Hand-over note after the visit: metal-gear digital servo

The customer is a consumer brand that sells robot kits and radio-controlled cars. It wants a metal-gear digital position servo under its own name, made under contract, at 100,000 a year. Hobbyists fit it with hand tools, stall it often and run it on dusty floors and wet grass.

What it must do:
- Give 25 kg cm (2.45 N m) at stall on 7.4 V, and turn at 370 degrees a second unloaded.
- Travel 180 degrees under control. Even if control is lost, it must never turn an arm more than 110 degrees from the middle.
- Hold 3.3 kg on a 25 mm arm.
- Take the side pull of a link on that arm at stall, 98 N, and a 100 N push when a thumb presses the horn on.
- Keep out dust and splashes to IP54.
- Weigh no more than 80 g.

What it must fit:
- Existing frames with a cut-out of 41 x 20.5 mm, into which a servo is tipped lead end first. Four screws in rubber grommets sit on 48.5 x 10 mm; the grommets need 4.3 mm holes.
- The output stands on the long centre line, 10.1 mm from the middle toward the lead. There is room for 34 mm below the frame's upper face and 17 mm above it, without the horn.
- Existing horns: 25 teeth, 5.9 mm across, held by an M3 screw.
- Existing controllers: a three-pin header at 2.54 mm with plus in the middle, and pulses of 500 to 2,500 microseconds with 1,500 as the middle. The supply is a 5 to 8.4 V battery that may be asked for 4 A at most.

Processes and suppliers are open.

The designer's answer:

**What the horn asks of the inside**

At stall the output carries 2.45 N m, and a link at 25 mm adds 2.45 / 0.025 = 98 N across the spline. Holding 3.3 kg takes 3.3 x 9.81 x 0.025 = 0.81 N m, so I rate the servo at 0.82 N m, a third of stall. Below, heights are from the top of the aluminium case, called the deck.

**Fitting 259 : 1 into a 20 mm wide body**

1. **Motor.** A 16 x 20 mm brushed motor gives 13.5 mN m and 3.6 A at stall and 18,000 rpm free. It stands upright beside the sensor and leaves the full width above it for gears. For the stall torque it needs about 259 : 1, which lets the output turn at up to 418 degrees a second. A winding for 16,000 rpm would reach 371, and the drag of gears and seal would take more than that 1 degree.

2. **Four stages, not three.** Three equal stages need 6.4 : 1 each. Even a 10-tooth pinion of module 0.3 would then drive a wheel of 19 mm pitch diameter, which leaves walls of less than 0.5 mm in a 20.5 mm cut-out. Four stages are 10:48, 12:49, 12:49 and 13:42, together 258.6 : 1.

3. **Folded, not in a row.** The four centre distances add up to 11 + 9.15 + 9.15 + 8.7 = 38 mm. In a row from the output they would put the motor 28 mm from the middle, outside the body. So gears 1 and 3 share a long pin at x = 0.9, gear 2 turns on a short pin at 10.05, and the motor comes back to 9.6. The short pin stands almost over the motor's shaft, so a moulded hood bridges the motor pinion and carries the pin. Gear 2 is shaped like a hat and covers the hood.

**Teeth that survive a stall**

4. **Materials by mesh.** The last mesh carries 2.45 / 0.0084 = 292 N. On a 4.2 mm face of module 0.4, with a form factor of 0.28, the root sees 292 / (4.2 x 0.4 x 0.28) = 620 MPa. Brass would yield, so the last three meshes are case-hardened steel. The motor pinion carries only 9 N, about 90 MPa, and it and its wheel are brass.

5. **Backlash.** The two fast meshes have about 0.06 mm, so that they run free on moulded centres. The last two, which the output feels, have 0.03 mm.

6. **Pins.** At stall, gear 3 loads the long pin with about 400 N. Taken as a point load on the 10.2 mm span, that bends the 1.99 mm pin to about 1,250 MPa, which calls for hardened bearing steel. A 2.5 mm pin would leave under 0.3 mm of steel below the teeth of the 12-tooth pinions. Three pin ends sit in brass bushes; the fourth, in the hood, carries about 30 N and sits in the plastic.

**An output that takes a link and a thumb**

7. **Two ball bearings, 14 mm apart.** The tooth force of 311 N splits about evenly between them. The link at the spline's end adds 98 x 21.85 / 14 = 153 N to the upper one. That makes 313 N on the upper bearing and at worst 206 N on the lower. Both are 6 x 13 x 3.5, rated 440 N static. A push on the horn goes through the shaft's collar into the lower bearing, the gear plate and the aluminium ledge. The usual advice for such small ball bearings is no more than a quarter of the static rating along the axis. A push of 100 N is 100 / 440 = 0.23 of it; on a 6 x 12 x 3, rated 295 N, it would be a third.

8. **Stops on the output itself.** A dog on both faces of the output wheel meets lugs of the plate and of the cover at 100 degrees. The contact is 8.2 mm2 at a radius of about 7.6 mm: 2,450 / 7.6 / 8.2 = 39 MPa at stall. A stop further up the train would have to allow more than one turn.

**Getting the motor's heat out**

9. **Aluminium in the middle, plastic at the ends.** At 1.25 A the windings (7.4 / 3.6 = 2.06 ohms) give off 3.2 W. A nylon seat, 1.95 mm thick at the sides, would add about 10 K/W, or 32 K. I use an extruded 6063 case, bored to 16.1 mm for the 16 mm can, with 0.05 mm of heat-conducting silicone between. A die casting would need draft over its 21.2 mm height, and the end walls are only 1.2 mm.

10. **Covers and gear plate in PA6-GF30.** They carry tabs, bearing seats, lugs, ribs and posts that would each be a cut in metal. The bearings press on the nylon with 7 MPa at most.

**Sealing with thin walls**

11. A 0.5 mm O-ring lies in a groove of each cover, outside the top screws' holes and round the case screws. Beside the output wheel the groove's inner lip is down to about 0.25 mm, so a thicker cord doesn't fit. There is an O-ring on the shaft and one under each case screw, nylon washers lie under the two top screws, and a rubber strain relief closes the lead's notch.

**Knowing where the output is**

12. A 270-degree potentiometer under the plate covers the 200 degrees between the stops. Its D-shaft enters an acetal insert in the output gear, which fits one way only; crush ribs take up the play.

13. The board lies low beside the motor, on two pegs of the bottom cover. It limits the motor to 3.6 A, and to 1.25 A after 2 s of stall, and cuts the drive above 70 °C. Two wires run to the motor and three to the potentiometer. Their loops let the bottom cover come 20 mm off for service. No wire crosses the moving joint.

**Making 100,000 a year**

- Covers, gear plate, insert and strain relief: injection moulded, with draft on the deep faces. Bushes are moulded in.
- Middle case: extruded, sawn, milled, bored, tapped and anodised, so every long void runs straight through.
- Output gear: metal injection moulded, because teeth, dog and spline in one piece leave no through-way for a hob. It is cored for even walls. Only the journals are ground.
- Pinions and wheels: turned and hobbed. Each pinion of a compound gear has a stub of shortened teeth, pressed into a broached wheel.
- Pins: cut from wire, hardened and ground.
- Bought: motor, potentiometer, bearings, screws, O-rings, washers, socket and contacts.

**Putting it together**

1. Press the pinions on the motor's shaft and into their wheels, and the insert into the output gear. Lay the gasket and the shaft's O-ring into the gear cover, then press the bearings into plate and cover, and screw the motor to the plate.
2. Coat the can with silicone and lower the plate on its ledge.
3. Stand the pins in, then drop in gear 1, gear 2, the output gear and gear 3, all from above, and grease them.
4. Lower the gear cover and drive the two M1.6 screws on their washers.
5. Push the potentiometer in from below. Its shaft centres it before its screws are driven.
6. Thread the lead through the strain relief and solder it and the motor's wires to the board. Put relief, board, gasket and O-rings into the bottom cover. Hold it 15 mm off the case to solder the motor's and the potentiometer's wires, close it and drive four 2 x 30 screws.

For service, those four screws free the bottom cover while the gearbox stays shut.

**Check against the brief**

- 2.45 N m: 13.5 mN m x 259 x 0.74 x 0.95 = 2.46 N m at the lowest efficiency I expect, and the seal's 0.02 N m leaves 2.44: just missed there. To be tested; unless the efficiency proves better, the motor must give at least 13.6 mN m.
- 370 degrees a second: to be tested. The motor's free speed gives 18,000 x 6 / 258.6 = 418, so drag may take 48, which is 48 / 418 x 13.5 = 1.5 mN m at the motor. The seal, at an estimated 0.02 N m on the output, takes 0.02 / (259 x 0.74) = 0.1 mN m of that. The rest is left for the gears, whose drag is still to be measured.
- 180 degrees, never beyond 110 from the middle: met at stall torque. The stops at 100 and a horn set half a spline tooth off, 7.2, make 107.2, and the lugs see 39 MPa where moist PA6-GF30 stands about 100. A run into them at full speed is to be tested; if they give, their contact must grow.
- 3.3 kg held: to be tested. It takes 0.81 of the rated 0.82 N m, and the 70 °C cut-out may end a long hold. How long it must last is to be asked of the customer.
- 98 N side pull: met, as in 7.
- 100 N push: met by the sum in 7, with 0.23 of the lower bearing's static rating against a quarter; to be tested, as the margin is small.
- Cut-out: the body is 40.4 x 20.3 mm at its largest, met, but with only 0.1 mm a side across the width, so the gear cover's moulded width must be held closely: tolerance and swelling in the wet may together add less than 0.2 mm. The soft strain relief stands 4.6 mm out of the end; tipping it through is to be tested.
- Below and above the frame's face: met, 30.4 of 34 mm and 15.2 of 17 mm.
- Hole pattern, output position, spline and header: met, with 4.3 mm holes on 48.5 x 10 mm, the output at 10.1 mm, 25 teeth on 5.9 mm with an M3 thread, and a socket at 2.54 mm with plus in the middle.
- Pulses: specified at 500 to 2,500 microseconds; the firmware that reads them isn't in the model yet.
- 80 g: to be weighed, specified at 75 g. The pieces come to about 70 g, and the lead's wires and the board's components add an estimated 5 g.
- 4 A and 5 to 8.4 V: met, by the 3.6 A limit. A winding for 16,000 rpm would give the same torque at 3.2 A; the faster one needs more current for it, at stall and in the 1.25 A that holds 3.3 kg. Speed and torque fall at 5 V.
- IP54: to be tested. The gaskets' squeeze is only 0.13 mm, so the grooves' depth must hold to 0.03 mm.
- Own name: the gear cover has a recess of 11.4 x 14.4 mm for a label, which is still to be drawn.
- Hand tools: met, as fitting takes only four frame screws and the horn's M3.
- 100,000 a year: not shown; cycle times and suppliers' capacity have to be worked out.

Trade-offs I accept: about 0.9 degree of play at the output, mostly in pins and bearings. There is no slip clutch, so the last flanks see an estimated 1,800 MPa at stall, good for a limited number of stalls only. Case-hardened flanks stand about 1,500 MPa without end and 1.6 times that, 2,400 MPa, for 100,000 loadings, or 50 stalls a day for five years. The injection-moulded output gear stands less than wrought steel, and these users stall it often, so how many stalls the teeth last is to be tested. If too few, the last mesh must be wider than 4.2 mm, which costs height and bends the long pin more. A few meshes may come out tight on moulded centres; a test of each servo's unloaded current must catch them.

Open points that hold up release:
- Unloaded speed, with the drag of gears and seal.
- Stall test of the last mesh.
- Stall torque, and with it the choice of motor.

design.py (build123d, millimetres) builds the pieces and their assembly, and ends with product, the parts list, where each made piece names the folder of its shop programs. Its other words: bodies: what moves as one, the first standing still; joins: how the copies of a body hold; joints: a tree, each at 0 in the pose drawn; couples: gears, screws, belts and cables; cables: drawn only; order: each copy with the way it comes from, and how far; show: about six seconds of the product at work; yearly: how many are made in a year; spec: the ratings, loads, sizes and flows of such a product; drives: what moves each axis; tools: tool points with their payload. Part 1 of 2:

FILE: design.py
"""Standard-size digital servo with metal gears: 25 kg cm at 7.4 V, 180 degrees."""

import math
from typing import NamedTuple

from build123d import *


class Teeth(NamedTuple):
    module: float
    count: int
    shift: float
    backlash: float

    @property
    def pitch_r(self):
        return self.module * self.count / 2

    @property
    def tip_r(self):
        return self.pitch_r + self.module * (1 + self.shift)

    @property
    def root_r(self):
        return self.pitch_r - self.module * (1.25 - self.shift)


# ---------------------------------------------------------------- gearing, 259 : 1; teeth, pins and bearings run in low-friction PTFE grease
PRESSURE_ANGLE, BACKLASH, SHIFT = 20, 0.015, 0.4
FAST_BACKLASH = 0.04  # the two fast wheels have thinner teeth, so that they run free on moulded centres
WHEEL_1_SHIFT = -0.45  # leaves room for what the motor's pinion swells on its shaft
MOTOR_PINION, WHEEL_1 = Teeth(0.3, 10, SHIFT, BACKLASH), Teeth(0.3, 48, WHEEL_1_SHIFT, FAST_BACKLASH)  # wheel 1 drops straight past the short pin's boss
PINION_1, WHEEL_2 = Teeth(0.3, 12, SHIFT, BACKLASH), Teeth(0.3, 49, -SHIFT, FAST_BACKLASH)
PINION_2, WHEEL_3 = PINION_1, WHEEL_2._replace(backlash=BACKLASH)  # both meshes span the same two pins
PINION_3, OUTPUT_WHEEL = Teeth(0.4, 13, SHIFT, BACKLASH), Teeth(0.4, 42, -SHIFT, BACKLASH)
TRAVEL, STOP_ANGLE = 90, 100  # to each side of neutral: under control, and to the hard stop

OUTPUT_X = -10.1
LONG_PIN_X = OUTPUT_X + OUTPUT_WHEEL.pitch_r + PINION_3.pitch_r
SHORT_PIN_X = LONG_PIN_X + WHEEL_3.pitch_r + PINION_2.pitch_r
MOTOR_X = LONG_PIN_X + WHEEL_1.pitch_r + MOTOR_PINION.pitch_r

# ---------------------------------------------------------------- fits
DRAFT, RIB_DRAFT = 0.6, 1
LEAD_IN, SMALL_LEAD_IN, BLEND_R = 0.3, 0.2, 0.3
END_PLAY, RUNNING_PLAY = 0.1, 0.05  # at each end of a gear; on the diameter of a slip fit
GEAR_ROOM, FACE_ROOM = 0.15, 0.35  # round the tips of a wheel; between wheels that pass over each other
PILOT_PLAY, PROFILE_PLAY = 0.05, 0.15  # a side: against a moulded or milled face, and against an extruded one
STEEL_PRESS, BRASS_PRESS, PLASTIC_PRESS = 0.02, 0.04, 0.08  # on the diameter
CRUSH_R = 0.3  # crush ribs

# ---------------------------------------------------------------- case stack, heights from the base
BOTTOM_L, BOTTOM_W, BOTTOM_H = 40.4, 20.2, 5.7
MIDDLE_L, MIDDLE_W, MIDDLE_H = 40, 20, 21.2
COVER_L, COVER_W = 40.4, 20.3
CORNER_R, EDGE_R, BASE_EDGE_R = 1.5, 0.4, 0.8
DECK = BOTTOM_H + MIDDLE_H  # top of the aluminium; the gearbox is measured from here
SCREW_X, SCREW_Y = 17.6, 7.5
CORNERS = [(i * SCREW_X, j * SCREW_Y) for i in (-1, 1) for j in (-1, 1)]
TOP_SCREW_X, TOP_SCREW_Y = -3.5, 8
TOP_SCREWS = [(TOP_SCREW_X, j * TOP_SCREW_Y) for j in (-1, 1)]

# ---------------------------------------------------------------- screws: thread, length, head diameter, head height
CASE_SCREW = (2, 30, 4, 1.1)
TOP_SCREW = (1.6, 18, 2.8, 0.8)
MOTOR_SCREW = (1.6, 4, 3.2, 1.3)
POT_SCREW = (1.7, 4, 3.2, 1.2)
CASE_CLEAR_D, CASE_PILOT_D, CASE_PILOT_DEPTH = 2.15, 1.75, 9.3
M1_6_CLEAR_D, M1_6_PITCH, POT_PILOT_D, POT_PILOT_DEPTH = 1.7, 0.35, 1.4, 4.1

# ---------------------------------------------------------------- seals
GASKET_CORD, GROOVE_W, GROOVE_DEPTH = 0.5, 0.62, 0.37  # squeezed 26% in a groove with both its walls, 85% full
GASKET_R = 1.9  # the cord's centre line, round the case screws and outside the top screws' holes
SCREW_SEAL_CORD, SCREW_SEAL_POCKET_D, SCREW_SEAL_POCKET_H = 0.5, 3.2, 0.4  # squeezed 20%
SHAFT_SEAL_CORD, SHAFT_SEAL_POCKET_D, SHAFT_SEAL_POCKET_H = 0.8, 7.25, 1  # squeezed 21%
SEAL_WASHER_T = 0.3  # under the top screws' heads

# ---------------------------------------------------------------- gear train, heights from the deck
PLATE_Z, PLATE_T = -3.5, 2.1  # the gear plate lies on a ledge in the aluminium
PLATE_TOP = PLATE_Z + PLATE_T
PIN_D, PIN_BORE, PIN_CHAMFER = 1.99, 2, 0.3  # the ground pins are a push fit in their reamed bushes
PINION_BORE = 2.02  # reamed 0.02 over, for what pressing and hardening close; with the teeth's backlash, 0.9 degree of play at the output
BUSH_D, BUSH_H, BUSH_CHAMFER = 3.5, 2.2, 0.2
GEAR_1_Z, WHEEL_1_H, WHEEL_2_H, WHEEL_3_H, GEARS_TOP = -1.15, 1.2, 1.2, 2.3, 8.85
HAT_D, HAT_H, HAT_BORE, HAT_DEPTH = 9.8, 5, 8.3, 3.4  # wheel 2 covers the plate's hood
SMALL_STUB_D, LARGE_STUB_D, KEY_SINK_ANGLE = 3.9, 5.6, 120  # shortened pinion teeth key the wheels, whose keys are countersunk
WHEEL_2_Z = GEAR_1_Z + WHEEL_1_H + FACE_ROOM
PINION_2_Z, PINION_3_Z = WHEEL_2_Z + HAT_DEPTH, WHEEL_2_Z + WHEEL_2_H + FACE_ROOM
PINION_1_H = PINION_3_Z - GEAR_1_Z - RUNNING_PLAY
PINION_2_H, PINION_3_H = GEARS_TOP - PINION_2_Z, GEARS_TOP - PINION_3_Z
LOWER_BUSH_Z, UPPER_BUSH_Z = GEAR_1_Z - END_PLAY - BUSH_H, GEARS_TOP + END_PLAY
LONG_PIN_L, SHORT_PIN_L, SHORT_PIN_Z = 14.4, 9.5, 1.4
MOTOR_PINION_H, MOTOR_PINION_BORE = 1.6, 1.45

# ---------------------------------------------------------------- output gear, heights from the deck
# A stall with 98 N on the spline puts 206 N on the lower bearing and 313 N on the upper; the static rating of each is 440.
# A push of 100 N on the horn is 0.23 of the lower one's rating, where a quarter is the most along the axis.
LOWER_BEARING = UPPER_BEARING = (6, 13, 3.5)  # open 686: bore, outside, width
LOWER_BEARING_Z, UPPER_BEARING_Z, RING_T = PLATE_TOP - LOWER_BEARING[2], 9.1, 0.85
OUTPUT_WHEEL_Z, OUTPUT_WHEEL_H, OUTPUT_COLLAR_D = PINION_3_Z, 4.2, 6.6
OUTPUT_RIM_D, OUTPUT_WEB_T, OUTPUT_WEB_DRAFT = 13.4, 1.6, 10  # the wheel is cored from both faces
OUTPUT_CORE_D = 2.8  # and the shaft from below
RING_RELIEF = 0.2  # keeps a shoulder off the other ring of its bearing
SPLINE_TEETH, SPLINE_D, SPLINE_ROOT_D, SPLINE_LAND = 25, 5.9, 5.3, 0.18  # 25T servo horn standard
SPLINE_Z, SPLINE_TOP, SPLINE_CHAMFER, SPLINE_DRAFT = 13.9, 18.7, 0.5, 0.25
JOURNAL_D, JOURNAL_END_D = 5.98, 5.92  # 5.99 with its nickel, it slides into both bearings; the upper end leads the O-ring on
COLLAR_Z = UPPER_BEARING_Z - 2 * END_PLAY
HORN_THREAD, HORN_THREAD_DEPTH, HORN_DRILL, HORN_DRILL_DEPTH, HORN_SINK_D = 3, 6, 2.5, 7.5, 3.8  # M3 horn screw
# The dog stands out of both faces of the wheel. It meets a lug of the plate and one of the cover on 8.2 mm2 in all: 39 MPa at stall.
DOG_R, DOG_ANGLE, DOG_ZS = 8.4, 18, (-1.15, 8.7)
LUG_FACE = 180 - STOP_ANGLE - DOG_ANGLE / 2
INSERT_D, INSERT_FLAT_Y, INSERT_H, INSERT_RIB_X = 4.3, 1.5, 2, 0.7  # in the end of the lower journal; one flat, so it fits one way
INSERT_Z = LOWER_BEARING_Z + RING_RELIEF
INSERT_RIB_ANGLES = (-135, -45)  # of the ribs opposite the bore's flat

# ---------------------------------------------------------------- gear cover, heights from the deck
SHOULDER_Z, CAP_Z, CROWN_R = 11, 13.6, 130
CAP_FOOT, CAP_TOP = (-18.9, 18.5, 18.6, 2), (-18.1, 16.5, 17.3, 1.5)  # from x, to x, width, corner radius
CAP_EDGE_R = 0.5
RING_D, RING_TOP_D, RING_H, RING_BLEND_R, SHAFT_HOLE_D = 11, 9, 0.6, 0.8, 6.3
LABEL, LABEL_DEPTH = (4.6, 16, 14.4, 1.2), 0.2
DIMPLE_X, DIMPLE_D, DIMPLE_DEPTH = 7.5, 3, 0.3
NOTCH_W, NOTCH_FLARE, NOTCH_EDGE_R = 3.5, 8, 0.2
TAB_SPAN, TAB_W, TAB_Z, TAB_T, TAB_R = 55, 18.2, 3.5, 2.5, 0.7
MOUNT_L, MOUNT_W, MOUNT_D = 48.5, 10, 4.3  # standard servo mounting pattern
TAB_RIB_L, TAB_RIB_H, TAB_RIB_T = 4, 1.7, 1
ROOM_H, ROOF_T = 10.1, 1.2
ATTIC, HOUSING_TIE_W = (-17.4, 15.8, 15.4, 1), 6.4  # the room under the cap; where the bearing's housing joins its walls
CORNER_BOSS_R, COLUMN_R = 1.8, 1.7
BOSS_WALL, RIB_T, ROOF_RIB_Z = 1, 1, 9.5
SHELF_XS, SHELF_L, SHELF_Y = (-15.2, 5.5, 15.2), 1.4, 7.3  # ribs that hold the gear plate down
LUG_RS, LUG_ANGLE, LUG_Z = (6.9, 11), 24, 6.45  # the upper lugs that the dog meets

# ---------------------------------------------------------------- motor and potentiometer
MOTOR_D, MOTOR_L = 16, 20
MOTOR_PILOT_D, MOTOR_PILOT_H, MOTOR_SHAFT_D, MOTOR_TAIL_H = 5, 1.5, 1.5, 1.4
MOTOR_SCREW_Y, MOTOR_THREAD_DEPTH = 5.2, 3
MOTOR_TAG_Y, MOTOR_TAG = 5.4, (1.6, 0.3, 1.7)
POT_Z, POT_SIDE, POT_H, POT_SCREW_Y = LOWER_BEARING_Z - BOSS_WALL, 9.5, 4.5, 6.4
POT_SHAFT_D, POT_FLAT_Y = 2.5, 0.5  # a D-shaft
POT_EAR_W, POT_EAR_T, POT_EAR_HOLE, POT_FLOOR_T = 3.4, 0.5, 2, 1  # the ears' holes let the body centre itself on its shaft
POT_TAG_X, POT_TAG_PITCH, POT_TAG = -4, 2.5, (0.3, 1, 1.2)

# ---------------------------------------------------------------- middle case
END_WALL, SIDE_WALL = 1.2, 1.6
SEAT_D, SEAT_STOCK, SEAT_WALL, SEAT_END_X = 16.1, 0.25, 1.2, 15.3  # bored for the motor, which is bonded in with heat-conducting silicone
CHANNEL_D, CHANNEL_MOUTH, CHANNEL_WALL, PORT_R, PROFILE_R = 2.4, 1.6, 1.2, 1.8, 0.4
VOID_L, VOID_W = MIDDLE_L - 2 * END_WALL, MIDDLE_W - 2 * SIDE_WALL
POCKET_R, PLATE_POCKET_W, BOARD_POCKET_W, BOARD_POCKET_X = 1.6, 17.2, 17.5, 0.75
PLATE_POCKET = (-VOID_L / 2, VOID_L / 2, PLATE_POCKET_W, POCKET_R)
BOARD_POCKET = (-VOID_L / 2, BOARD_POCKET_X, BOARD_POCKET_W, POCKET_R)
PORT_THREAD_DEPTH, PORT_DRILL, PORT_DRILL_DEPTH = 7.5, 1.25, 8.5  # from the deck

# ---------------------------------------------------------------- gear plate, heights from the deck
PLATE_L, PLATE_W = VOID_L - 2 * PILOT_PLAY, PLATE_POCKET_W - 2 * PILOT_PLAY
RAIL_Z, RAIL_Y, RAIL_GAP_ANGLE = 1.6, 6.4, 112  # rails along both edges pilot the cover; they are open from the lugs to that angle
HOOD_R, HOOD_ROOM_Z, HOOD_Z, PIN_BOSS_R = 3.4, 0.6, 1.8, 1.9
PIP_RS, PIP_H, PIP_Y = (0.35, 0.15), 0.3, 7.8  # on the rails: the cover's shelves crush them, so that its rim always seats
SHELF_Z = RAIL_Z + PIP_H - PLASTIC_PRESS / 2
EDGE_RIB_XS = (-15, -6)  # crush ribs hold the plate's output end in the pocket, and the motor its other end
POT_BOSS_R = 1.8
GATE_ROOM = 0.6  # the motor end stands back, so that the gate's vestige clears the pocket's wall

# ---------------------------------------------------------------- bottom cover, board and lead
FLOOR_T, RECESS_R, RECESS_H, BOTTOM_BOSS_R = 1.3, 2.1, 1.2, 2
HOLLOW_L, HOLLOW_W = 37.1, 16.8
POST_T, END_POST_L, END_POST_Y, SIDE_POST_T, SIDE_POST_Y, PILOT_POST_H = 1.2, 1.6, 5, 1.6, 6.1, 1.3
PEG_D, PEGS = 1.2, [(TOP_SCREW_X, j * 6.9) for j in (-1, 1)]  # the board is pressed on two pegs of the bottom cover
BOARD_L, BOARD_W, BOARD_T, BOARD_R, BOARD_X, BOARD_Z, BOARD_NOTCH_R = 18.6, 16.8, 1, 2, -9, 8.2, 1.4
BOARD_POCKET_DEPTH = BOARD_Z + BOARD_T + PROFILE_PLAY - BOTTOM_H
LEAD_PADS = [(-3.1, 2.2), (-3.1, 0), (-3.1, -2.2)]  # minus, plus, signal, on the board
POT_PADS = [(-6.6, 1.8), (-6.6, 0), (-6.6, -1.8)]  # minus, wiper, 3.3 V
MOTOR_PADS = [(8, 3.6), (8, -3.6)]
LEAD_D = 1.45
MOTOR_WIRE_D, POT_WIRE_D = 1, 0.7
LEAD_PITCH, LEAD_Z = 1.4, 3.8
POT_LOOP_X, POT_LOOP_R, MOTOR_LOOP_X, MOTOR_LOOP_R = -4, 2.25, -7.5, 3  # slack that lets the bottom cover and its board come 20 off the case
RELIEF_L, RELIEF_FOOT, RELIEF_TIP, RELIEF_R = 4.6, (6.8, 3.7), (6.1, 3.1), 0.6  # width and height at each end
NECK_W, NECK_H, FLANGE_W, FLANGE_T, FLANGE_ZS = 5.4, 3.2, 8.2, 2, (-2.1, 3.4)  # the flange rises 1.5 behind the aluminium
RELIEF_BORE, RELIEF_SQUEEZE = 1.3, 0.15  # grips each wire by 10%; the notch squeezes the neck by this much a side
NOTCH_FLOOR, FLANGE_X = LEAD_Z - NECK_H / 2 + RELIEF_SQUEEZE, PILOT_PLAY - HOLLOW_L / 2
SOCKET_L, SOCKET_W, SOCKET_T, SOCKET_PITCH = 14, 7.9, 2.7, 2.54  # JR servo socket, for 0.64 square pins
SOCKET_COLLAR_L, SOCKET_SEAM_W, SOCKET_STEP, SOCKET_KEY = 5, 0.3, 0.1, 0.4
SOCKET_CELL, SOCKET_NOSE, SOCKET_MOUTH, SOCKET_MOUTH_FLARE = 1.9, 0.8, 1, 20
CONTACT_L, CONTACT_SIDE, CONTACT_BOX_L, CONTACT_PIN, CRIMP_D = 12, 1.8, 7, 0.7, 1.75
LATCH_X, LATCH_L, LATCH_W, LATCH_H, LATCH_ROOM = 8.5, 2.5, 1, 0.35, 0.3
SOCKET_AT, SOCKET_YAW, SOCKET_TILT, SOCKET_ROLL = (-19.2, -32, 16.5), -73, 34, -7

# the lead's middle wire as it lies coiled: x, y, z, and how far the ribbon has twisted from flat to upright
COIL = [(-29, -3.5, 3, 40), (-26.5, -10.5, 2.3, 80), (-20.5, -17.5, 2.2, 90), (-17, -28, 2.2, 90), (-22, -41, 2.2, 90), (-32, -48.5, 2.2, 90),
        (-46, -48, 2.2, 90), (-56, -40, 2.2, 90), (-56.5, -27.5, 2.2, 90), (-46, -15.5, 2.2, 90), (-32, -15.5, 2.2, 90), (-21, -24.5, 2.2, 90),
        (-22.5, -36.5, 2.2, 90), (-32.5, -45, 2.2, 90), (-46, -44.5, 2.2, 90), (-54, -34.5, 2.6, 90), (-50, -25.5, 5.3, 90), (-38, -21.5, 8.3, 90),
        (-27, -23, 11, 90)]


# ================================================================ sketches that several pieces use
def polar(r, degrees):
    return r * math.cos(math.radians(degrees)), r * math.sin(math.radians(degrees))


def level(z, down=False):
    return Plane(origin=(0, 0, z), x_dir=(1, 0, 0), z_dir=(0, 0, -1 if down else 1))


def pad(x0, x1, width, radius, z=0, y=0, down=False):
    """A rectangle with round corners from x0 to x1, at height z."""
    with BuildSketch(level(z, down)) as sketch:
        with Locations(((x0 + x1) / 2, -y if down else y)):
            RectangleRounded(x1 - x0, width, radius) if radius else Rectangle(x1 - x0, width)
    return sketch.sketch


def outline(length, width, radius, z=0, down=False):
    return pad(-length / 2, length / 2, width, radius, z, down=down)


def round_screws(radius, z=0, down=False):
    """The outline that keeps this distance from the four case screws."""
    return outline(2 * (SCREW_X + radius), 2 * (SCREW_Y + radius), radius, z, down)


def gasket_groove(z):
    with BuildSketch(level(z)) as sketch:
        add(round_screws(GASKET_R + GROOVE_W / 2))
        add(round_screws(GASKET_R - GROOVE_W / 2), mode=Mode.SUBTRACT)
    return sketch.sketch


def discs(places, radius, z=0, down=False):
    with BuildSketch(level(z, down)) as sketch:
        with Locations(*[(x, -y if down else y) for x, y in places]):
            Circle(radius)
    return sketch.sketch


def corner_lobes(radius, z=0, corners=CORNERS, down=False):
    """A lobe round each case screw that runs out past the corner."""
    with BuildSketch(level(z, down)) as sketch:
        with Locations(*[(x + math.copysign(radius, x), y + math.copysign(radius, y)) for x, y in corners]):
            RectangleRounded(4 * radius, 4 * radius, radius)
    return sketch.sketch


def section(points, x=0, y=0):
    """Half a section, as (radius, z), of something round about the upright through x, y."""
    with BuildSketch(Plane.XZ.offset(-y)) as sketch:
        Polygon(*[(x + r, z) for r, z in points], align=None)
    return sketch.sketch


def upright(x, y=0):
    return Axis((x, y, 0), (0, 0, 1))


def seat(d, mouth, floor, lead_in=LEAD_IN, draft=0):
    """The half section of a round pocket with a lead-in at its mouth."""
    inward, narrower = math.copysign(lead_in, floor - mouth), abs(floor - mouth) * math.tan(math.radians(draft))
    return [(0, mouth), (d / 2 + lead_in, mouth), (d / 2, mouth + inward), (d / 2 - narrower, floor), (0, floor)]


def sector(r0, r1, a0, a1, x=0, z=0):
    """Part of a ring about the upright through x, between two angles."""
    with BuildSketch(level(z)) as sketch:
        with Locations((x, 0)):
            Polygon((0, 0), polar(2 * r1, a0), polar(2 * r1, a1), align=None)
            Circle(r1, mode=Mode.INTERSECT)
            Circle(r0, mode=Mode.SUBTRACT)
    return sketch.sketch


def half_tooth(teeth, r):
    """Half the angle that an involute tooth covers at radius r, in degrees."""
    angle = math.radians(PRESSURE_ANGLE)
    roll = math.acos(min(1, teeth.pitch_r * math.cos(angle) / r))
    thickness = teeth.module * (math.pi / 2 + 2 * teeth.shift * math.tan(angle)) - teeth.backlash
    return math.degrees(thickness / (2 * teeth.pitch_r) + math.tan(angle) - angle - math.tan(roll) + roll)


def flank(teeth, tip_r):
    """One flank from root to tip, as (radius, angle from the tooth's middle)."""
    start = max(teeth.pitch_r * math.cos(math.radians(PRESSURE_ANGLE)), teeth.root_r + 0.3 * teeth.module)
    involute = [(r, half_tooth(teeth, r)) for r in (start, (start + tip_r) / 2, tip_r)]
    foot = 0.6 * involute[0][1] + 0.4 * 180 / teeth.count
    return [(teeth.root_r, foot), *involute]


def toothed(teeth, z=0, tip_r=None):
    """The outline of a spur gear, one tooth on +x."""
    side, pitch = flank(teeth, tip_r or teeth.tip_r), 360 / teeth.count
    rising, falling = ([polar(r, way * a) for r, a in side] for way in (-1, 1))
    with BuildLine() as tooth:
        Line(*rising[:2])
        ThreePointArc(*rising[1:])
        ThreePointArc(rising[-1], (side[-1][0], 0), falling[-1])
        ThreePointArc(*falling[:0:-1])
        Polyline(falling[1], falling[0], polar(side[0][0], pitch - side[0][1]))
    with BuildSketch(level(z)) as sketch:
        make_face([edge.rotate(Axis.Z, k * pitch) for k in range(teeth.count) for edge in tooth.edges()])
    return sketch.sketch


def keyed_hole(teeth, stub_d, press):
    """The corners of the broached hole for a pinion's shortened teeth: it is tight on their tips only, and a push fit on their flanks."""
    side = flank(teeth, (stub_d - press) / 2)
    tooth = [*((r, -a) for r, a in side), (side[-1][0], 0), *side[::-1]]
    return [polar(r, k * 360 / teeth.count + a) for k in range(teeth.count) for r, a in tooth]


def d_shape(d, flat_y, z=0):
    """A circle with one flat, toward +y."""
    with BuildSketch(level(z)) as sketch:
        Circle(d / 2)
        with Locations((0, flat_y)):
            Rectangle(d, d, align=(Align.CENTER, Align.MIN), mode=Mode.SUBTRACT)
    return sketch.sketch


# ================================================================ gear cover
def under_crown(drop=0):
    """All that lies under the cap's top, which is level over the output and curves down toward the motor."""
    top, far = CAP_Z - drop, COVER_L / 2
    with BuildPart() as solid:
        with BuildSketch(Plane.XZ):
            with BuildLine():
                curve = JernArc((0, top), (1, 0), CROWN_R, -math.degrees(math.asin(far / CROWN_R)))
                Polyline(curve @ 1, (far, 0), (-far, 0), (-far, top), (0, top))
            make_face()
        extrude(amount=COVER_W, both=True)
    return solid.part


def crown_edges(solid):
    """The edges round a crowned top, without the seam between its level and its curved part."""
    return [edge for face in solid.faces() if face.normal_at().Z > 0.95 for edge in face.edges() if math.hypot(edge.center().X, edge.center().Y) > 1]


def cap():
    with BuildPart() as solid:
        foot, top = pad(*CAP_FOOT, SHOULDER_Z), pad(*CAP_TOP, CAP_Z)
        loft([foot, top], ruled=True)
        add(under_crown(), mode=Mode.INTERSECT)
        fillet(crown_edges(solid), CAP_EDGE_R)
    return solid.part


def label_recess():
    with BuildPart() as solid:
        extrude(pad(*LABEL, SHOULDER_Z), amount=CAP_Z)
        add(under_crown(LABEL_DEPTH), mode=Mode.SUBTRACT)
    return solid.part


def dimple():
    """The round hollow in the floor of the label's recess."""
    floor = CAP_Z - LABEL_DEPTH - DIMPLE_X**2 / (2 * CROWN_R)
    with BuildPart() as solid:
        with BuildSketch(Plane.XZ):
            with BuildLine():
                dish = TangentArc((DIMPLE_X, floor - DIMPLE_DEPTH), (DIMPLE_X + DIMPLE_D / 2, floor), tangent=(1, 0))
                Polyline(dish @ 1, (DIMPLE_X + DIMPLE_D / 2 + DIMPLE_DEPTH, CAP_Z), (DIMPLE_X, CAP_Z), dish @ 0)
            make_face()
        revolve(axis=upright(DIMPLE_X))
    return solid.part


def screw_notch(x, y):
    """Open to the side, and rounded where it meets the cap's top."""
    middle = (x, y + math.copysign(NOTCH_W / 2, y))
    with BuildPart() as notch:
        with BuildSketch(level(SHOULDER_Z)):
            with Locations(middle):
                SlotCenterToCenter(NOTCH_W, NOTCH_W, rotation=90)
        extrude(amount=CAP_Z - SHOULDER_Z, taper=-NOTCH_FLARE)
        rim = notch.edges().group_by(Axis.Z)[-1]
        with BuildSketch(level(CAP_Z)):
            with Locations(middle):
                SlotCenterToCenter(NOTCH_W, 1.5 * NOTCH_W, rotation=90)
        extrude(amount=RING_H)
        fillet(rim, NOTCH_EDGE_R)
    return notch.part


def gear_room():
    """The inside of the gear cover."""
    bearing_d, bearing_top = UPPER_BEARING[1], UPPER_BEARING_Z + UPPER_BEARING[2]
    pins = [(LONG_PIN_X, 0), (SHORT_PIN_X, 0)]
    hanging = dict(amount=CAP_Z, taper=-RIB_DRAFT, mode=Mode.SUBTRACT)
    with BuildPart() as room:
        extrude(pad(*ATTIC, ROOM_H), amount=CAP_Z - ROOM_H, taper=2 * RIB_DRAFT)
        add(under_crown(ROOF_T), mode=Mode.INTERSECT)
        fillet(crown_edges(room), EDGE_R)
        # the backs of the screw notches, and ties from the bearing's housing to the walls
        extrude(discs(TOP_SCREWS, NOTCH_W / 2 + ROOF_T, ROOM_H), **hanging)
        extrude(pad(OUTPUT_X - HOUSING_TIE_W / 2, TOP_SCREW_X, PLATE_W, 0, ROOM_H), **hanging)
        extrude(pad(-PLATE_L / 2, OUTPUT_X, HOUSING_TIE_W, 0, ROOM_H), **hanging)
        # its walls fit round the plate's rails
        with BuildPart() as hall:
            extrude(outline(PLATE_L, PLATE_W, PLATE_L / 2 - SCREW_X), amount=ROOM_H, taper=DRAFT)
            fillet(hall.edges().group_by(Axis.Z)[-1], EDGE_R)
        # bosses for the case screws, columns for the top screws and shelves for the plate, all relieved for the wheels
        extrude(corner_lobes(CORNER_BOSS_R), amount=CAP_Z, taper=-DRAFT, mode=Mode.SUBTRACT)
        extrude(discs(TOP_SCREWS, COLUMN_R, SHELF_Z), amount=CAP_Z, taper=-DRAFT, mode=Mode.SUBTRACT)
        for way in (-1, 1):
            for x in SHELF_XS:
                extrude(pad(x - SHELF_L / 2, x + SHELF_L / 2, SHELF_L, 0, SHELF_Z, way * (SHELF_Y + SHELF_L / 2)), **hanging)
        for x, wheel, top in ((OUTPUT_X, OUTPUT_WHEEL, OUTPUT_WHEEL_Z + OUTPUT_WHEEL_H), (LONG_PIN_X, WHEEL_3, GEARS_TOP)):
            extrude(discs([(x, 0)], wheel.tip_r + GEAR_ROOM + top * math.tan(math.radians(DRAFT))), amount=ROOM_H, taper=DRAFT)
        # bearing housing, bush bosses and the ribs between them; lugs for the dog
        extrude(discs([(OUTPUT_X, 0)], bearing_d / 2 + BOSS_WALL, UPPER_BEARING_Z), **hanging)
        extrude(discs(pins, BUSH_D / 2 + BOSS_WALL, UPPER_BEARING_Z), **hanging)
        extrude(pad(OUTPUT_X, SHORT_PIN_X, RIB_T, 0, ROOF_RIB_Z), **hanging)
        extrude(pad(LONG_PIN_X - RIB_T / 2, LONG_PIN_X + RIB_T / 2, COVER_W, 0, ROOF_RIB_Z), **hanging)
        for way in (-1, 1):
            extrude(sector(*LUG_RS, *sorted((way * LUG_FACE, way * (LUG_FACE - LUG_ANGLE))), OUTPUT_X, LUG_Z), **hanging)
        # the seats
        revolve(section(seat(bearing_d - PLASTIC_PRESS, UPPER_BEARING_Z, bearing_top), OUTPUT_X), upright(OUTPUT_X))
        extrude(discs([(OUTPUT_X, 0)], bearing_d / 2 - RING_T, bearing_top), amount=RING_RELIEF)
        extrude(discs([(OUTPUT_X, 0)], SHAFT_SEAL_POCKET_D / 2, bearing_top), amount=SHAFT_SEAL_POCKET_H)
        extrude(discs(pins, BUSH_D / 2, UPPER_BUSH_Z), amount=BUSH_H)
    return room.part


def at_height(edges, z):
    """Those of the edges that lie level at z."""
    return [edge for edge in edges if all(abs((edge @ t).Z - z) < 1e-4 for t in (0, 0.5, 1))]


def make_gear_cover():
    tab_top = TAB_Z + TAB_T
    with BuildPart() as cover:
        # walls, drafted both ways from the tabs' underside
        extrude(outline(COVER_L, COVER_W, CORNER_R, TAB_Z, down=True), amount=TAB_Z, taper=DRAFT)
        extrude(outline(COVER_L, COVER_W, CORNER_R, TAB_Z), amount=SHOULDER_Z - TAB_Z, taper=DRAFT)
        fillet(cover.edges().group_by(Axis.Z)[-1], EDGE_R)
        # raised cap and the ring round the shaft, each blended at its foot
        add(cap())
        shoulder = cover.faces().filter_by(Plane.XY).filter_by_position(Axis.Z, SHOULDER_Z - 0.01, SHOULDER_Z + 0.01)[0]
        fillet(shoulder.inner_wires()[0].edges(), BLEND_R)
        with BuildSketch(Plane.XZ):
            with BuildLine():
                brim = TangentArc((OUTPUT_X + RING_TOP_D / 2, CAP_Z + RING_H), (OUTPUT_X + RING_D / 2, CAP_Z), tangent=(1, 0))
                Polyline(brim @ 1, (OUTPUT_X, CAP_Z), (OUTPUT_X, CAP_Z + RING_H), brim @ 0)
            make_face()
        revolve(axis=upright(OUTPUT_X))
        fillet(at_height(cover.edges(Select.LAST), CAP_Z), RING_BLEND_R)
        # the label's recess and the screw notches
        add([label_recess(), dimple(), *(screw_notch(x, y) for x, y in TOP_SCREWS)], mode=Mode.SUBTRACT)
        # mounting tabs with their rounded ribs
        with BuildPart() as tabs:
            extrude(outline(TAB_SPAN, TAB_W, TAB_R, TAB_Z), amount=TAB_T, taper=RIB_DRAFT)
            fillet(tabs.edges().group_by(Axis.Z)[-1], BLEND_R)
        with BuildPart() as ribs:
            with BuildSketch(Plane.XZ):
                reach, root = COVER_L / 2 + TAB_RIB_L, COVER_L / 2 - EDGE_R
                toe = reach + TAB_RIB_L + EDGE_R
                Polygon((-toe, tab_top - TAB_RIB_H), (toe, tab_top - TAB_RIB_H), (root, tab_top + TAB_RIB_H), (-root, tab_top + TAB_RIB_H), align=None)
            extrude(amount=TAB_RIB_T / 2, both=True)
            fillet([edge for edge in ribs.edges() if abs(edge.center().Z - tab_top) < 0.01], EDGE_R)
            split(bisect_by=level(tab_top - END_PLAY))
        with Locations((0, 0, tab_top)), GridLocations(MOUNT_L, MOUNT_W, 2, 2):
            Hole(MOUNT_D / 2, TAB_T)
        # the inside, the gasket's groove and the holes
        add(gear_room(), mode=Mode.SUBTRACT)
        extrude(gasket_groove(0), amount=GROOVE_DEPTH, mode=Mode.SUBTRACT)
        for x, y in CORNERS:
            revolve(section(seat(CASE_PILOT_D, 0, CASE_PILOT_DEPTH, SMALL_LEAD_IN, DRAFT), x, y), upright(x, y), mode=Mode.SUBTRACT)
        with Locations((OUTPUT_X, 0, CAP_Z + RING_H)):
            Hole(SHAFT_HOLE_D / 2, RING_H + ROOF_T)
        extrude(discs(TOP_SCREWS, M1_6_CLEAR_D / 2), amount=SHOULDER_Z, mode=Mode.SUBTRACT)
    return cover.part


# ================================================================ gear plate
def make_gear_plate():
    bearing_r, pin_boss_top, parting = LOWER_BEARING[1] / 2, PINION_2_Z - END_PLAY, PLATE_Z + LEAD_IN
    rail_end, ends = SCREW_X - CORNER_BOSS_R - PILOT_PLAY, (-PLATE_L / 2, PLATE_L / 2 - GATE_ROOM)
    motor_screws = [(MOTOR_X, way * MOTOR_SCREW_Y) for way in (-1, 1)]
    pot_screws = [(OUTPUT_X, way * POT_SCREW_Y) for way in (-1, 1)]
    pot_room, pot_ears = POT_SIDE + 2 * PROFILE_PLAY, POT_Z - POT_H + POT_EAR_T
    cleared = dict(amount=pin_boss_top - PLATE_TOP + END_PLAY, taper=-DRAFT, mode=Mode.SUBTRACT)
    with BuildPart() as plate:
        # one outline fits the pocket below the deck and the cover above it, with a lead-in for each
        extrude(pad(*ends, PLATE_W, POCKET_R, parting), amount=RAIL_Z - parting, taper=DRAFT)
        chamfer(plate.edges().group_by(Axis.Z)[-1], LEAD_IN)
        extrude(pad(*ends, PLATE_W, POCKET_R, parting, down=True), amount=LEAD_IN, taper=45)
        extrude(discs([(x, way * (PLATE_POCKET_W / 2 + PLASTIC_PRESS / 2 - CRUSH_R)) for x in EDGE_RIB_XS for way in (-1, 1)], CRUSH_R, parting), amount=PLATE_TOP - parting)
        # the top is cleared down to the floor, but for two rails between the cover's corner bosses; they end in the lugs that the dog meets
        extrude(pad(LONG_PIN_X, PLATE_L, 2 * RAIL_Y, 0, PLATE_TOP), **cleared)
        extrude(discs([(SHORT_PIN_X, 0)], WHEEL_2.tip_r + GEAR_ROOM, PLATE_TOP), **cleared)
        extrude(discs([(OUTPUT_X, 0)], bearing_r + GEAR_ROOM, PLATE_TOP), **cleared)
        for way in (-1, 1):
            extrude(pad(*sorted((way * rail_end, way * PLATE_L)), COVER_W, 0, PLATE_TOP), **cleared)
            extrude(sector(bearing_r, 2 * bearing_r, *sorted((way * LUG_FACE, way * RAIL_GAP_ANGLE)), OUTPUT_X, PLATE_TOP), **cleared)
            extrude(sector(OUTPUT_COLLAR_D / 2, DOG_R + GEAR_ROOM, *sorted((way * STOP_ANGLE, way * (180 - DOG_ANGLE / 2))), OUTPUT_X, PLATE_TOP), **cleared)
        with Locations(*[(x, way * PIP_Y, RAIL_Z) for x in SHELF_XS for way in (-1, 1)]):
            Cone(*PIP_RS, PIP_H, align=(Align.CENTER, Align.CENTER, Align.MIN))
        # hood over the motor pinion, with the short pin's boss; all is clear of wheel 1 from above
        extrude(discs([(MOTOR_X, 0)], HOOD_R, PLATE_TOP), amount=HOOD_Z - PLATE_TOP, taper=RIB_DRAFT)
        extrude(discs([(SHORT_PIN_X, 0)], PIN_BOSS_R, HOOD_Z), amount=pin_boss_top - HOOD_Z, taper=RIB_DRAFT)
        extrude(discs([(LONG_PIN_X, 0)], WHEEL_1.tip_r + GEAR_ROOM, PLATE_TOP), **cleared)
        # underside: the lower bearing's cup, and bosses that flank the potentiometer
        extrude(discs([(OUTPUT_X, 0)], bearing_r + BOSS_WALL, PLATE_Z, down=True), amount=PLATE_Z - POT_Z, taper=RIB_DRAFT)
        extrude(discs(pot_screws, POT_BOSS_R, PLATE_Z, down=True), amount=PLATE_Z - pot_ears, taper=RIB_DRAFT)
        extrude(pad(OUTPUT_X - pot_room / 2, OUTPUT_X + pot_room / 2, pot_room, 0, POT_Z, down=True), amount=POT_H, taper=-DRAFT, mode=Mode.SUBTRACT)
        # seats and holes
        revolve(section(seat(2 * bearing_r - PLASTIC_PRESS, PLATE_TOP, LOWER_BEARING_Z, GEAR_ROOM), OUTPUT_X), upright(OUTPUT_X), mode=Mode.SUBTRACT)
        extrude(discs([(OUTPUT_X, 0)], bearing_r - RING_T, LOWER_BEARING_Z), amount=-RING_RELIEF, mode=Mode.SUBTRACT)
        extrude(discs([(OUTPUT_X, 0)], OUTPUT_COLLAR_D / 2, POT_Z), amount=BOSS_WALL, mode=Mode.SUBTRACT)
        revolve(section(seat(MOTOR_PILOT_D + RUNNING_PLAY, PLATE_Z, HOOD_ROOM_Z), MOTOR_X), upright(MOTOR_X), mode=Mode.SUBTRACT)
        revolve(section(seat(PIN_BORE, pin_boss_top, SHORT_PIN_Z, SMALL_LEAD_IN), SHORT_PIN_X), upright(SHORT_PIN_X), mode=Mode.SUBTRACT)
        extrude(discs(pot_screws, POT_PILOT_D / 2, pot_ears), amount=POT_PILOT_DEPTH, mode=Mode.SUBTRACT)
        with BuildSketch(level(PLATE_Z)):
            add(discs([(LONG_PIN_X, 0)], BUSH_D / 2))
            add(discs(motor_screws, M1_6_CLEAR_D / 2))
            add(corner_lobes(CHANNEL_D / 2))
        extrude(amount=PLATE_T, mode=Mode.SUBTRACT)
        with BuildSketch(level(PLATE_Z)):
            with Locations(*[(x, y + math.copysign(M1_6_CLEAR_D / 2, y)) for x, y in TOP_SCREWS]):
                SlotCenterToCenter(M1_6_CLEAR_D, M1_6_CLEAR_D, rotation=90)
        extrude(amount=RAIL_Z - PLATE_Z, taper=-DRAFT, mode=Mode.SUBTRACT)
    return plate.part


# ================================================================ middle case
def middle_profile():
    """The extruded section: a room for the electronics and a C-shaped seat that takes the motor's heat."""
    cable_corners = [(x, y) for x, y in CORNERS if x < 0]
    with BuildSketch() as electronics:
        add(pad(-VOID_L / 2, MOTOR_X, VOID_W, 0))
        add(discs([(MOTOR_X, 0)], SEAT_D / 2 + SEAT_WALL), mode=Mode.SUBTRACT)
        add(discs(TOP_SCREWS, PORT_R), mode=Mode.SUBTRACT)
        add(corner_lobes(CHANNEL_D / 2 + CHANNEL_WALL, corners=cable_corners), mode=Mode.SUBTRACT)
        add(discs(cable_corners, CHANNEL_D / 2))
        for x, y in cable_corners:
            with Locations((x, y)):
                Rectangle(2 * CHANNEL_D, CHANNEL_MOUTH, rotation=math.copysign(45, -y), align=(Align.MIN, Align.CENTER))
        fillet(sharp_corners(electronics.face()), PROFILE_R)
    with BuildSketch() as motor:
        add(discs([(MOTOR_X, 0)], SEAT_D / 2 - SEAT_STOCK))
        add(pad(SEAT_END_X, VOID_L / 2, 2 * SCREW_Y + CHANNEL_D, CHANNEL_D / 2))
        fillet(sharp_corners(motor.face()), PROFILE_R)
    with BuildSketch() as profile:
        RectangleRounded(MIDDLE_L, MIDDLE_W, CORNER_R)
        add([electronics.sketch, motor.sketch], mode=Mode.SUBTRACT)
    return profile.sketch


def sharp_corners(face):
    """The vertices at which an outline turns by more than 40 degrees."""
    edges = face.outer_wire().order_edges()
    turns = [a @ 1 for a, b in zip(edges, edges[1:] + edges[:1]) if (a % 1).get_angle(b % 0) > 40]
    return [v for v in face.vertices() if any((Vector(v) - p).length < 1e-4 for p in turns)]


def make_middle_case():
    with BuildPart() as case:
        extrude(middle_profile(), amount=MIDDLE_H)
        # pockets for the gear plate and the board, each with a lead-in, the motor's seat, and ports for the top screws
        extrude(pad(*PLATE_POCKET, MIDDLE_H), amount=PLATE_Z, mode=Mode.SUBTRACT)
        extrude(pad(*BOARD_POCKET), amount=BOARD_POCKET_DEPTH, mode=Mode.SUBTRACT)
        for mouth in (pad(*PLATE_POCKET, MIDDLE_H - SMALL_LEAD_IN), pad(*BOARD_POCKET, SMALL_LEAD_IN, down=True)):
            extrude(mouth, amount=SMALL_LEAD_IN, taper=-45, mode=Mode.SUBTRACT)
        revolve(section(seat(SEAT_D, MIDDLE_H + PLATE_Z, 0), MOTOR_X), upright(MOTOR_X), mode=Mode.SUBTRACT)
        with Locations(*[(x, y, MIDDLE_H) for x, y in TOP_SCREWS]):
            Hole(M1_6_CLEAR_D / 2, -PLATE_Z)
            Hole(TOP_SCREW[0] / 2, PORT_THREAD_DEPTH)
            Hole(PORT_DRILL / 2, PORT_DRILL_DEPTH)
    return case.part


# ================================================================ bottom cover
def make_bottom_cover():
    post_x, post_y = VOID_L / 2 - PROFILE_PLAY, BOARD_POCKET_W / 2 - PROFILE_PLAY
    with BuildPart() as cover:
        extrude(outline(BOTTOM_L, BOTTOM_W, CORNER_R, BOTTOM_H, down=True), amount=BOTTOM_H, taper=RIB_DRAFT)
        # open recesses for the screw heads; the base is rounded all round, and so is each recess's brow
        extrude(corner_lobes(RECESS_R), amount=RECESS_H, mode=Mode.SUBTRACT)
        fillet([edge for edge in at_height(cover.edges(), RECESS_H) if abs(edge.center().X) > SCREW_X + CORNER_R or abs(edge.center().Y) > SCREW_Y + CORNER_R], BLEND_R)
        fillet(cover.edges().group_by(Axis.Z)[0], BASE_EDGE_R)
        # the hollow, with bosses for the case screws
        with BuildPart(mode=Mode.SUBTRACT) as hollow:
            extrude(outline(HOLLOW_L, HOLLOW_W, CORNER_R, BOTTOM_H, down=True), amount=BOTTOM_H - FLOOR_T, taper=RIB_DRAFT)
            fillet(hollow.edges().group_by(Axis.Z)[0], BLEND_R)
            extrude(corner_lobes(BOTTOM_BOSS_R, BOTTOM_H, down=True), amount=BOTTOM_H, taper=-RIB_DRAFT, mode=Mode.SUBTRACT)
            extrude(corner_lobes(RECESS_R + BOSS_WALL), amount=RECESS_H + FLOOR_T, mode=Mode.SUBTRACT)
        # posts that enter the middle case; four of them carry the board
        for way in (-1, 1):
            posts = [(TOP_SCREW_X - SIDE_POST_T / 2, TOP_SCREW_X + SIDE_POST_T / 2, post_y - SIDE_POST_Y, way * (post_y + SIDE_POST_Y) / 2, BOARD_Z),
                     (-post_x, END_POST_L - post_x, POST_T, way * END_POST_Y, BOARD_Z),
                     (post_x - POST_T, post_x, POST_T, way * END_POST_Y, BOTTOM_H + PILOT_POST_H)]
            for x0, x1, width, y, top in posts:
                extrude(pad(x0, x1, width, 0, BOTTOM_H, y), amount=top - BOTTOM_H, taper=2 * RIB_DRAFT)
                extrude(pad(x0 - PILOT_PLAY, x1 + PILOT_PLAY, width + 2 * PILOT_PLAY, 0, BOTTOM_H, y, down=True), amount=BOTTOM_H - FLOOR_T, taper=-RIB_DRAFT)
        extrude(discs(PEGS, (PEG_D + PLASTIC_PRESS) / 2, BOARD_Z), amount=BOARD_T)
        chamfer(cover.edges().group_by(Axis.Z)[-1], LEAD_IN)
        # gasket groove
        extrude(gasket_groove(BOTTOM_H), amount=-GROOVE_DEPTH, mode=Mode.SUBTRACT)
        # notch for the strain relief; holes for the screws, with pockets for their O-rings
        extrude(pad(-BOTTOM_L / 2 - 1, -VOID_L / 2 + 1, NECK_W - 2 * RELIEF_SQUEEZE, 0, NOTCH_FLOOR), amount=BOTTOM_H, taper=-DRAFT, mode=Mode.SUBTRACT)
        extrude(discs(CORNERS, SCREW_SEAL_POCKET_D / 2, RECESS_H), amount=SCREW_SEAL_POCKET_H, mode=Mode.SUBTRACT)
        extrude(discs(CORNERS, CASE_CLEAR_D / 2), amount=BOTTOM_H, mode=Mode.SUBTRACT)
    return cover.part


def lead_section(x):
    """The way for the three bonded wires, side by side."""
    with BuildSketch(Plane.YZ.offset(x)) as sketch:
        with GridLocations(LEAD_PITCH, 0, 3, 1):
            Circle(RELIEF_BORE / 2)
        Rectangle(2 * LEAD_PITCH, RELIEF_BORE / 3)
    return sketch.sketch


def lead_way(beyond=0):
    """The way through the strain relief, with a flared mouth at its tip, into which the lead is pushed."""
    with BuildPart() as way:
        extrude(lead_section(-RELIEF_L), amount=RELIEF_L + BOTTOM_L / 2 + FLANGE_X + FLANGE_T)
        with BuildSketch(Plane.YZ.offset(2 * LEAD_IN - RELIEF_L)):
            SlotCenterToCenter(2 * LEAD_PITCH, RELIEF_BORE + RUNNING_PLAY)
        extrude(amount=-2 * LEAD_IN, taper=-20)
        if beyond:
            extrude(way.faces().sort_by(Axis.X)[0], amount=beyond)
    return way.part


def make_strain_relief():
    """Along x, from the outside of the bottom cover's end wall."""
    wall = BOTTOM_L / 2 + FLANGE_X
    with BuildPart() as relief:
        for x, size in ((0, RELIEF_FOOT), (-RELIEF_L, RELIEF_TIP)):
            with BuildSketch(Plane.YZ.offset(x)):
                RectangleRounded(*size, RELIEF_R)
        loft(ruled=True)
        fillet(relief.edges().group_by(Axis.X)[0], BLEND_R)
        with BuildSketch(Plane.YZ):
            Rectangle(NECK_W, NECK_H)
        extrude(amount=wall)
        with BuildSketch(Plane.YZ.offset(wall)):  # takes a pull on the lead
            with Locations((0, sum(FLANGE_ZS) / 2)):
                RectangleRounded(FLANGE_W, FLANGE_ZS[1] - FLANGE_ZS[0], RELIEF_R)
        extrude(amount=FLANGE_T)
        add(lead_way(), mode=Mode.SUBTRACT)
    return relief.part


# ================================================================ output gear
def spline_outline(z, less=0):
    pitch = 360 / SPLINE_TEETH
    land = math.degrees(SPLINE_LAND / SPLINE_D)
    tooth = [(SPLINE_ROOT_D, land - pitch / 2), (SPLINE_D, -land), (SPLINE_D, land), (SPLINE_ROOT_D, pitch / 2 - land)]
    with BuildSketch(level(z)) as sketch:
        Polygon(*[polar(d / 2 * (1 - 2 * less / SPLINE_D), k * pitch + a) for k in range(SPLINE_TEETH) for d, a in tooth], align=None)
    return sketch.sketch

def output_blank(stock=0):
    """The output gear as it is moulded, with this much on its journals. Its origin lies on the deck."""
    journal_r, collar_r = JOURNAL_D / 2 + stock, OUTPUT_COLLAR_D / 2
    wheel_top, coring = OUTPUT_WHEEL_Z + OUTPUT_WHEEL_H, (OUTPUT_WHEEL_H - OUTPUT_WEB_T) / 2
    with BuildPart() as gear:
        # the cored wheel, and the dog, which lies in teeth that never mesh
        extrude(toothed(OUTPUT_WHEEL, OUTPUT_WHEEL_Z), amount=OUTPUT_WHEEL_H)
        for face in (discs([(0, 0)], OUTPUT_RIM_D / 2, OUTPUT_WHEEL_Z), discs([(0, 0)], OUTPUT_RIM_D / 2, wheel_top, down=True)):
            extrude(face, amount=coring, taper=OUTPUT_WEB_DRAFT, mode=Mode.SUBTRACT)
        for end in DOG_ZS:
            extrude(sector(collar_r - 1, DOG_R, 180 - DOG_ANGLE / 2, 180 + DOG_ANGLE / 2, z=OUTPUT_WHEEL_Z), amount=end - OUTPUT_WHEEL_Z)
        # two journals with a collar between them
        revolve(section([(0, SPLINE_Z), (JOURNAL_END_D / 2, SPLINE_Z), (journal_r, SPLINE_Z - LEAD_IN), (journal_r, COLLAR_Z), (collar_r, COLLAR_Z), (collar_r, PLATE_TOP),
                         (journal_r, PLATE_TOP), (journal_r, LOWER_BEARING_Z + LEAD_IN + stock), (JOURNAL_D / 2 - LEAD_IN, LOWER_BEARING_Z), (0, LOWER_BEARING_Z)]), Axis.Z)
        extrude(d_shape(INSERT_D, INSERT_FLAT_Y, LOWER_BEARING_Z), amount=INSERT_Z + INSERT_H - LOWER_BEARING_Z, mode=Mode.SUBTRACT)
        extrude(discs([(0, 0)], OUTPUT_CORE_D / 2, INSERT_Z + INSERT_H), amount=COLLAR_Z - INSERT_Z - INSERT_H, taper=DRAFT, mode=Mode.SUBTRACT)
        loft([spline_outline(SPLINE_Z), spline_outline(SPLINE_TOP, (SPLINE_TOP - SPLINE_Z) * math.tan(math.radians(SPLINE_DRAFT)))], ruled=True)
        revolve(section([(SPLINE_D / 2 - SPLINE_CHAMFER, SPLINE_TOP), (SPLINE_D / 2, SPLINE_TOP - SPLINE_CHAMFER), (SPLINE_D / 2, SPLINE_TOP)]), Axis.Z, mode=Mode.SUBTRACT)
    return gear.part


def make_output_gear():
    with BuildPart() as gear:
        add(output_blank())
        with Locations((0, 0, SPLINE_TOP)):
            CounterSinkHole(HORN_THREAD / 2, HORN_SINK_D / 2, HORN_THREAD_DEPTH, 90)
            Hole(HORN_DRILL / 2, HORN_DRILL_DEPTH)
    return gear.part


def make_drive_insert():
    """Turns the potentiometer's D-shaft."""
    with BuildPart() as insert:
        extrude(d_shape(INSERT_D + PLASTIC_PRESS / 2, INSERT_FLAT_Y - RUNNING_PLAY / 2), amount=INSERT_H)
        chamfer(insert.edges().group_by(Axis.Z)[-1], LEAD_IN)
        extrude(d_shape(POT_SHAFT_D + RUNNING_PLAY, POT_FLAT_Y + RUNNING_PLAY / 2), amount=INSERT_H, mode=Mode.SUBTRACT)
        chamfer(insert.faces().sort_by(Axis.Z)[0].inner_wires()[0].edges(), SMALL_LEAD_IN)
        # crush ribs on the flats, outside and inside, take up the play in turning
        for z, y in ((0, INSERT_FLAT_Y + PLASTIC_PRESS / 2 - CRUSH_R), (LEAD_IN, POT_FLAT_Y - PLASTIC_PRESS / 2 + CRUSH_R)):
            extrude(discs([(way * INSERT_RIB_X, y) for way in (-1, 1)], CRUSH_R, z), amount=INSERT_H - LEAD_IN)
        # two more hold the shaft against the flat's ribs
        extrude(discs([polar((POT_SHAFT_D - PLASTIC_PRESS) / 2 + CRUSH_R, a) for a in INSERT_RIB_ANGLES], CRUSH_R, LEAD_IN), amount=INSERT_H - LEAD_IN)
    return insert.part


# ================================================================ compound gears, pins and bushes
def pinion(teeth, height, stub_d, stub_h, stub_on_top):
    """A pinion with a stub of shortened teeth, whose end is chamfered."""
    end, inward = (height, -1) if stub_on_top else (0, 1)
    r = stub_d / 2
    with BuildPart() as gear:
        extrude(toothed(teeth, 0 if stub_on_top else stub_h), amount=height - stub_h)
        extrude(toothed(teeth, end, r), amount=inward * stub_h)
        revolve(section([(r - LEAD_IN, end), (r + LEAD_IN, end), (r + LEAD_IN, end + inward * 2 * LEAD_IN)]), Axis.Z, mode=Mode.SUBTRACT)
        Hole(PINION_BORE / 2)
    return gear.part


def make_motor_pinion():
    with BuildPart() as gear:
        extrude(toothed(MOTOR_PINION), amount=MOTOR_PINION_H)
        Hole(MOTOR_PINION_BORE / 2)
    return gear.part


def make_pinion_1():
    return pinion(PINION_1, PINION_1_H, SMALL_STUB_D, WHEEL_1_H, stub_on_top=False)


def make_pinion_2():
    return pinion(PINION_2, PINION_2_H, SMALL_STUB_D, HAT_H - HAT_DEPTH, stub_on_top=False)


def make_pinion_3():
    return pinion(PINION_3, PINION_3_H, LARGE_STUB_D, WHEEL_3_H, stub_on_top=True)


def key_seat(teeth, stub_d, press, mouth, far):
    """The broached hole of a wheel, countersunk at the face by which its pinion enters."""
    r = stub_d / 2 + PILOT_PLAY
    apex = mouth + math.copysign(r / math.tan(math.radians(KEY_SINK_ANGLE / 2)), far - mouth)
    with BuildPart() as hole:
        with BuildSketch(level(mouth)):
            Polygon(*keyed_hole(teeth, stub_d, press), align=None)
        extrude(amount=far - mouth)
        revolve(section([(0, mouth), (r, mouth), (0, apex)]), Axis.Z)
    return hole.part


def make_wheel_1():
    with BuildPart() as wheel:
        extrude(toothed(WHEEL_1), amount=WHEEL_1_H)
        add(key_seat(PINION_1, SMALL_STUB_D, BRASS_PRESS, WHEEL_1_H, 0), mode=Mode.SUBTRACT)
    return wheel.part


def make_wheel_2():
    with BuildPart() as wheel:
        extrude(toothed(WHEEL_2), amount=WHEEL_2_H)
        extrude(discs([(0, 0)], HAT_D / 2), amount=HAT_H)
        extrude(discs([(0, 0)], HAT_BORE / 2), amount=HAT_DEPTH, mode=Mode.SUBTRACT)
        add(key_seat(PINION_2, SMALL_STUB_D, STEEL_PRESS, HAT_H, 0), mode=Mode.SUBTRACT)
    return wheel.part


def make_wheel_3():
    with BuildPart() as wheel:
        extrude(toothed(WHEEL_3), amount=WHEEL_3_H)
        add(key_seat(PINION_3, LARGE_STUB_D, STEEL_PRESS, 0, WHEEL_3_H), mode=Mode.SUBTRACT)
    return wheel.part


def pin(d, length, end):
    with BuildPart() as rod:
        extrude(discs([(0, 0)], d / 2), amount=length)
        chamfer(rod.edges().filter_by(GeomType.CIRCLE), end)
    return rod.part


def make_long_pin():
    return pin(PIN_D, LONG_PIN_L, PIN_CHAMFER)


def make_short_pin():
    return pin(PIN_D, SHORT_PIN_L, PIN_CHAMFER)


def make_pin_bush():
    """Its top face takes the gears' thrust. The diamond knurl that keys it in the plastic is drawn plain."""
    with BuildPart() as bush:
        extrude(discs([(0, 0)], BUSH_D / 2), amount=BUSH_H)
        with Locations((0, 0, BUSH_H)):
            CounterSinkHole(PIN_BORE / 2, PIN_BORE / 2 + BUSH_CHAMFER, BUSH_H, 90)
    return bush.part


def make_control_board():
    """The bare board, notched for two case screws and drilled for two pegs."""
    with BuildPart() as board:
        with BuildSketch():
            RectangleRounded(BOARD_L, BOARD_W, BOARD_R)
            with Locations((-BOARD_X, 0)):
                add([corner_lobes(BOARD_NOTCH_R), discs(PEGS, PEG_D / 2)], mode=Mode.SUBTRACT)
        extrude(amount=BOARD_T)
    return board.part


# ================================================================ bought parts
def make_motor():
    """Its face lies on z = 0."""
    with BuildPart() as motor:
        extrude(discs([(0, 0)], MOTOR_D / 2), amount=-MOTOR_L)
        fillet(motor.edges().filter_by(GeomType.CIRCLE), EDGE_R)
        extrude(discs([(0, 0)], MOTOR_PILOT_D / 2, -MOTOR_L - MOTOR_TAIL_H), amount=MOTOR_TAIL_H + MOTOR_L + MOTOR_PILOT_H)
        chamfer([motor.edges().sort_by(Axis.Z)[k] for k in (0, -1)], LEAD_IN)
        with Locations(*[(0, way * MOTOR_TAG_Y, -MOTOR_L) for way in (-1, 1)]):
            Box(*MOTOR_TAG, align=(Align.CENTER, Align.CENTER, Align.MAX))
        with Locations(*[(0, way * MOTOR_SCREW_Y) for way in (-1, 1)]):
            Hole(MOTOR_SCREW[0] / 2, MOTOR_THREAD_DEPTH)
        extrude(discs([(0, 0)], (MOTOR_SHAFT_D + RUNNING_PLAY) / 2, -MOTOR_L), amount=MOTOR_L + MOTOR_PILOT_H, mode=Mode.SUBTRACT)
    return motor.part


def make_motor_shaft():
    """Its end is knurled up to 1.55 for the pinion and is drawn plain."""
    return pin(MOTOR_SHAFT_D, MOTOR_L + PLATE_T + MOTOR_PINION_H - END_PLAY, SMALL_LEAD_IN)


def make_potentiometer():
    """Its face lies on z = 0."""
    with BuildPart() as pot:
        extrude(outline(POT_SIDE, POT_SIDE, EDGE_R), amount=-POT_H)
        with BuildSketch(level(-POT_H)):
            SlotCenterToCenter(2 * POT_SCREW_Y, POT_EAR_W, rotation=90)
            with GridLocations(0, 2 * POT_SCREW_Y, 1, 2):
                Circle(POT_EAR_HOLE / 2, mode=Mode.SUBTRACT)
        extrude(amount=POT_EAR_T)
        with Locations((POT_TAG_X, 0, -POT_H)), GridLocations(0, POT_TAG_PITCH, 1, 3):
            Box(*POT_TAG, align=(Align.CENTER, Align.CENTER, Align.MAX))
        Hole((POT_SHAFT_D + RUNNING_PLAY) / 2, POT_H - POT_FLOOR_T)
    return pot.part


def make_potentiometer_shaft():
    foot, flat_z = POT_FLOOR_T - POT_H + END_PLAY, INSERT_Z - LEAD_IN - POT_Z
    with BuildPart() as shaft:
        extrude(discs([(0, 0)], POT_SHAFT_D / 2, foot), amount=flat_z - foot)
        extrude(d_shape(POT_SHAFT_D, POT_FLAT_Y, flat_z), amount=INSERT_H)
        chamfer(shaft.edges().group_by(Axis.Z)[-1], LEAD_IN)
    return shaft.part
